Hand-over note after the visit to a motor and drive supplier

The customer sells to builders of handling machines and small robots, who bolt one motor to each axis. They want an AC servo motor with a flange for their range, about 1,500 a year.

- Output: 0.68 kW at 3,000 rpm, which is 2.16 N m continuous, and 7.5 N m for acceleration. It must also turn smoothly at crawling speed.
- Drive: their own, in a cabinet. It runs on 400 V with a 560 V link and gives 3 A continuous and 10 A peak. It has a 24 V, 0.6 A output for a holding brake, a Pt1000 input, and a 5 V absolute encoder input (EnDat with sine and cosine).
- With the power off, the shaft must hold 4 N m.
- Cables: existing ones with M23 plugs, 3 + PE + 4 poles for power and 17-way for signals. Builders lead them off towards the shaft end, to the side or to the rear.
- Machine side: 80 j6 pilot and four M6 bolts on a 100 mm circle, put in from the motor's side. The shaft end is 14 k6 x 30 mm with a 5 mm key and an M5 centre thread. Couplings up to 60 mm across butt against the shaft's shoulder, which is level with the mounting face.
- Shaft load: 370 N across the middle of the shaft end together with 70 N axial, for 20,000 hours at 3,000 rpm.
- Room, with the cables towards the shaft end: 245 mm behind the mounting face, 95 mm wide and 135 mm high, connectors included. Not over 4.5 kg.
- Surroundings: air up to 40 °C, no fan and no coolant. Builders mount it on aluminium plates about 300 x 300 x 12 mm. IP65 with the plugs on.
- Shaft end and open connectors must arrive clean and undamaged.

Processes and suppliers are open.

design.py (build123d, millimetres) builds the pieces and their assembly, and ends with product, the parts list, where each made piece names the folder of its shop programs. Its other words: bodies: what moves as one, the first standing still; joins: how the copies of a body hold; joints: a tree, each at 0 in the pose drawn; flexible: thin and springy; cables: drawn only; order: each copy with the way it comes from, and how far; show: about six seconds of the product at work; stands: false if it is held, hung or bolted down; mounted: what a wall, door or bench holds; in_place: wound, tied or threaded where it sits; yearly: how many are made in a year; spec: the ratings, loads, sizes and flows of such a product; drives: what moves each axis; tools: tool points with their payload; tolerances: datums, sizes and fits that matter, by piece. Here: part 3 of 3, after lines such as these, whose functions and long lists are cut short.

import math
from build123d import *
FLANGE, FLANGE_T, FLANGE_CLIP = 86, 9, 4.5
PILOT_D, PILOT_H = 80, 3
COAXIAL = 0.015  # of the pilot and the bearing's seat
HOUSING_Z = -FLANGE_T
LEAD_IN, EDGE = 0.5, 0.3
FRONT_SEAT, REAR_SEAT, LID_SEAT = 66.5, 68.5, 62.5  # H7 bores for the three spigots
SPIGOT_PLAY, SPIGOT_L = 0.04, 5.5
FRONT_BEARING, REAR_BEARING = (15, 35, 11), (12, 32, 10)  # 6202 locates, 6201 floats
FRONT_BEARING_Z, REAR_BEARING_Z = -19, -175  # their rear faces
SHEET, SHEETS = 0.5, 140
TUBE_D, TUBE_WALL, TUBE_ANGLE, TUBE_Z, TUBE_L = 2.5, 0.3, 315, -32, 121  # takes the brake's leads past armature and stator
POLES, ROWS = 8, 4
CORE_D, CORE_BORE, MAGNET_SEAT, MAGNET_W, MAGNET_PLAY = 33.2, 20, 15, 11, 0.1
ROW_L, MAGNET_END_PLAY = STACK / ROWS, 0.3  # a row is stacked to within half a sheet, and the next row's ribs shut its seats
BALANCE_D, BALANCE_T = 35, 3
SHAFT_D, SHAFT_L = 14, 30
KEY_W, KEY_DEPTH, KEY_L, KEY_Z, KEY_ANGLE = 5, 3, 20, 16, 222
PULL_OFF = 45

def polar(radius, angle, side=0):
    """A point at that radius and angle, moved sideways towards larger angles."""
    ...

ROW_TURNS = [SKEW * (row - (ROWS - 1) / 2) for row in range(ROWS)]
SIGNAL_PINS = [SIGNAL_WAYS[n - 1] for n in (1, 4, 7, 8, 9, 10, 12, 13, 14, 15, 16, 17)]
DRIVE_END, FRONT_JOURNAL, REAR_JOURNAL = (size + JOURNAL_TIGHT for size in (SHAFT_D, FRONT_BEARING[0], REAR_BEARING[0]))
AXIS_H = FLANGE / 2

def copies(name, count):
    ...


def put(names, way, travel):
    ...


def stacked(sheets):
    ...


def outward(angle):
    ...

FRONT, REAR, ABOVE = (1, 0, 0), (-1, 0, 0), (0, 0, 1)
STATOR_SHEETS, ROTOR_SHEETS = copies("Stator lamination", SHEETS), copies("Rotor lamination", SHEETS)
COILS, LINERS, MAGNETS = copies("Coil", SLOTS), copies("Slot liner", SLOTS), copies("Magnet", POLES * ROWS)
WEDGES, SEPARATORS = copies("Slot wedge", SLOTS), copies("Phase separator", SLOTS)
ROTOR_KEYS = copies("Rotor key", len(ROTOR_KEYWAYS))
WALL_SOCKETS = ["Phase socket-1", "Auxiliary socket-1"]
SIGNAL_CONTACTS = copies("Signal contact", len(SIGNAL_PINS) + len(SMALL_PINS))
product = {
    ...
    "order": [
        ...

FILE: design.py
        {"group": "stator", "steps": [
            *stacked(STATOR_SHEETS),
            put(LINERS, REAR, 75),
            put("End insulator-1", FRONT, 10), put("End insulator-2", REAR, 10),
            {"put": COILS, "in_place": "wound"},  # by needle, through the slots' mouths, while separators and wedges are still out
            put(SEPARATORS, REAR, 90), put(WEDGES, REAR, 85),
            put("Winding sensor-1", REAR, 10), put("Star board-1", REAR, 10),  # the coils' tails and the phase leads are soldered in, and all is varnished
            put("Lead tube-1", outward(TUBE_ANGLE), 10), put("Brake socket-1", FRONT, 10)]},  # the tube comes with its two leads in it
        {"group": "rotor", "steps": [
            {"put": ["Shaft-1"]},
            put("Balance ring-1", REAR, 144), put(ROTOR_KEYS, outward(KEY_ANGLE), 15),
            # The press holds the shaft by the keyway of its drive end, and clocks each stack to it by a spare keyway
            *[put(f"@rotor stack {row + 1}", REAR, 137 - ROW_L * row) for row in range(ROWS)],
            put("Balance ring-2", REAR, 70),
            *[put(name, outward(KEY_ANGLE + 360 * k / POLES + ROW_TURNS[k // POLES]), 10) for k, name in enumerate(MAGNETS)],
            {"put": ["Bandage-1"], "in_place": "wound"},
            put(["Rear bearing inner-1", "Rear bearing outer-1"], REAR, 44),
            put("Brake key-1", outward(KEY_ANGLE), 15),
            put(["Brake hub-1", "Brake body-1"], FRONT, 90),
            put("Brake spacer-1", FRONT, 75), put("@clamp ring", FRONT, 60),
            # Before anything is pressed, the brake's body is laid on its released armature, and the step from the spacer up to the ring's lip is measured.
            # The shims are that step, the air gap, and 0.05 for the bearing's end play, which the wave washer takes up.
            put("Brake shim-1", FRONT, 55),
            put(["Front bearing inner-1", "Front bearing outer-1"], FRONT, 55),
            put("Collar-1", FRONT, 42), put("@flange", FRONT, 55),
            put(copies("Sealing washer", 3), FRONT, 10), put(copies("Clamp screw", 3), FRONT, 35)]},
        {"group": "rear", "steps": [
            {"put": ["Rear housing-1"]}, put("Housing O-ring-1", FRONT, 10), put("Wave washer-1", FRONT, 20)]},
        {"group": "lid", "steps": [{"put": ["Lid-1"]}, put("Lid O-ring-1", FRONT, 10)]},
        # Each elbow is wired on the bench, with short leads that end in plugs and the earth lug. The contacts click in from behind
        {"group": "signal elbow", "steps": [
            {"put": ["Elbow body-1"]}, put("Signal insert-1", FRONT, 30), put("Coding ring-1", FRONT, 20),
            put(SIGNAL_CONTACTS[:len(SIGNAL_PINS)], FRONT, 30), put("Elbow cover-1", ABOVE, 30)]},
        {"group": "power elbow", "steps": [
            {"put": ["Elbow body-2"]}, put("Power insert-1", FRONT, 30),
            put(copies("Power contact", 4) + SIGNAL_CONTACTS[len(SIGNAL_PINS):], FRONT, 30), put("Elbow cover-2", ABOVE, 30)]},
        {"put": ["Stator housing-1"]},
        # The groove in the hot housing is filled with epoxy just before the stator drops in, and both go into the oven to cure it
        put("@stator", REAR, 146),  # the fixture holds the hot housing by its flats, and keys the stator by a notch, to within a degree
        # The brake is plugged in at the housing's mouth while the flange is still 55 out and a third of a turn off; turning it home winds the lead on
        put("Brake plug-1", FRONT, 25), put("@rotor", FRONT, 210),
        put(copies("Flange screw", 4), FRONT, 25),
        put("Shaft seal-1", FRONT, 40),
        put(WALL_SOCKETS, REAR, 10), put("@rear", REAR, 45),  # the sockets stand on the stator's leads, and pass through the windows
        put(copies("Lock washer", 4), REAR, 10), put(copies("Housing screw", 4), REAR, 60),
        put("Socket plate-1", REAR, 40), put("Plate screw-1", REAR, 45),
        put(["Encoder stator-1", "Encoder rotor-1"], REAR, 40), put("Encoder nut-1", REAR, 25),
        put(copies("Clamp washer", 3), REAR, 40), put(copies("Encoder screw", 3), REAR, 45),
        # An elbow comes captive on its foot, and is swivelled aside to reach the four screws
        put(copies("Gasket", 2), ABOVE, 10), put(copies("Elbow foot", 2), ABOVE, 10), put(copies("Foot screw", 8), ABOVE, 20),
        put("@signal elbow", ABOVE, 20), put("@power elbow", ABOVE, 20),  # plugs and lug go ahead through the 16 mm holes, one after the other
        put("Earth lug-1", REAR, 40), put("Lock washer-5", REAR, 40), put("Earth screw-1", REAR, 45),
        put(["Phase plug-1", "Auxiliary plug-1"], REAR, 35),
        {"put": ["Encoder plug-1"], "path": [[0, 0, 9], [-30, 0, 0]]},
        # Direct current from U to V and W locks the released rotor; the encoder's stator is turned to zero and clamped, and again after each strip-down
        put("Encoder guard-1", REAR, 25),
        put("@lid", REAR, 15), put(copies("Lid screw", 4), REAR, 15),
        put("Label-1", ABOVE, 10), put("Shaft key-1", outward(KEY_ANGLE), 15),
        put("Shaft sleeve-1", FRONT, 35), put(copies("Dust cap", 2), FRONT, 22),
    ],
    "show": [{"move": dict.fromkeys(("sleeve", "signal cap", "power cap"), PULL_OFF), "seconds": 1},
             {"move": {"shaft": -90}, "seconds": 0.7}, {"move": {"shaft": -180}, "seconds": 0.7}, {"move": {"shaft": 180}, "seconds": 1.2},
             {"move": {"shaft": 1080}, "seconds": 2.6, "steady": True}],
    "tolerances": {
        "Shaft": {"features": [{"at": [-DRIVE_END / 2, 0, SHAFT_L / 2], "size": [-0.009, 0.002]}]},  # 14 k6
        "Flange": {"datums": [[0, (PILOT_D + FLANGE) / 4, 0], [PILOT_D / 2, 0, PILOT_H / 2], [(FRONT_SEAT - SPIGOT_PLAY) / 2, 0, HOUSING_Z - LEAD_IN]],
                   "features": [{"at": [PILOT_D / 2, 0, PILOT_H / 2], "size": [-0.007, 0.012]},  # 80 j6
                                {"at": [FRONT_BEARING[1] / 2, 0, FRONT_BEARING_Z], "size": "H7", "position": COAXIAL}]},
        "Rotor lamination": {"features": [{"at": [*polar(CORE_BORE / 2, 360 / POLES), SHEET / 2], "size": [-0.03, 0.027]}]},
        "Balance ring": {"features": [{"at": [CORE_BORE / 2, 0, BALANCE_T / 2], "size": "JS7"}]},
    },
    "stands": False,
    "mounted": ["Flange-1"],
    "spec": {
        "grams": 3800,
        "size": [252.5, FLANGE, 122], "volts": 400, "watts": 680, "ip": 65,
        "mates": [["Flange-1", "PCD 100"], ["Shaft-1", "M5"]],
        "loads": [{"on": "Shaft-1", "newtons": 370, "way": [0, 0, -1], "at": [SHAFT_L / 2, 0, AXIS_H]},
                  {"on": "Shaft-1", "newtons": 70, "way": list(REAR), "at": [SHAFT_L, 0, AXIS_H]},
                  {"joint": "shaft", "newton_metres": 7.5}],
    },
}
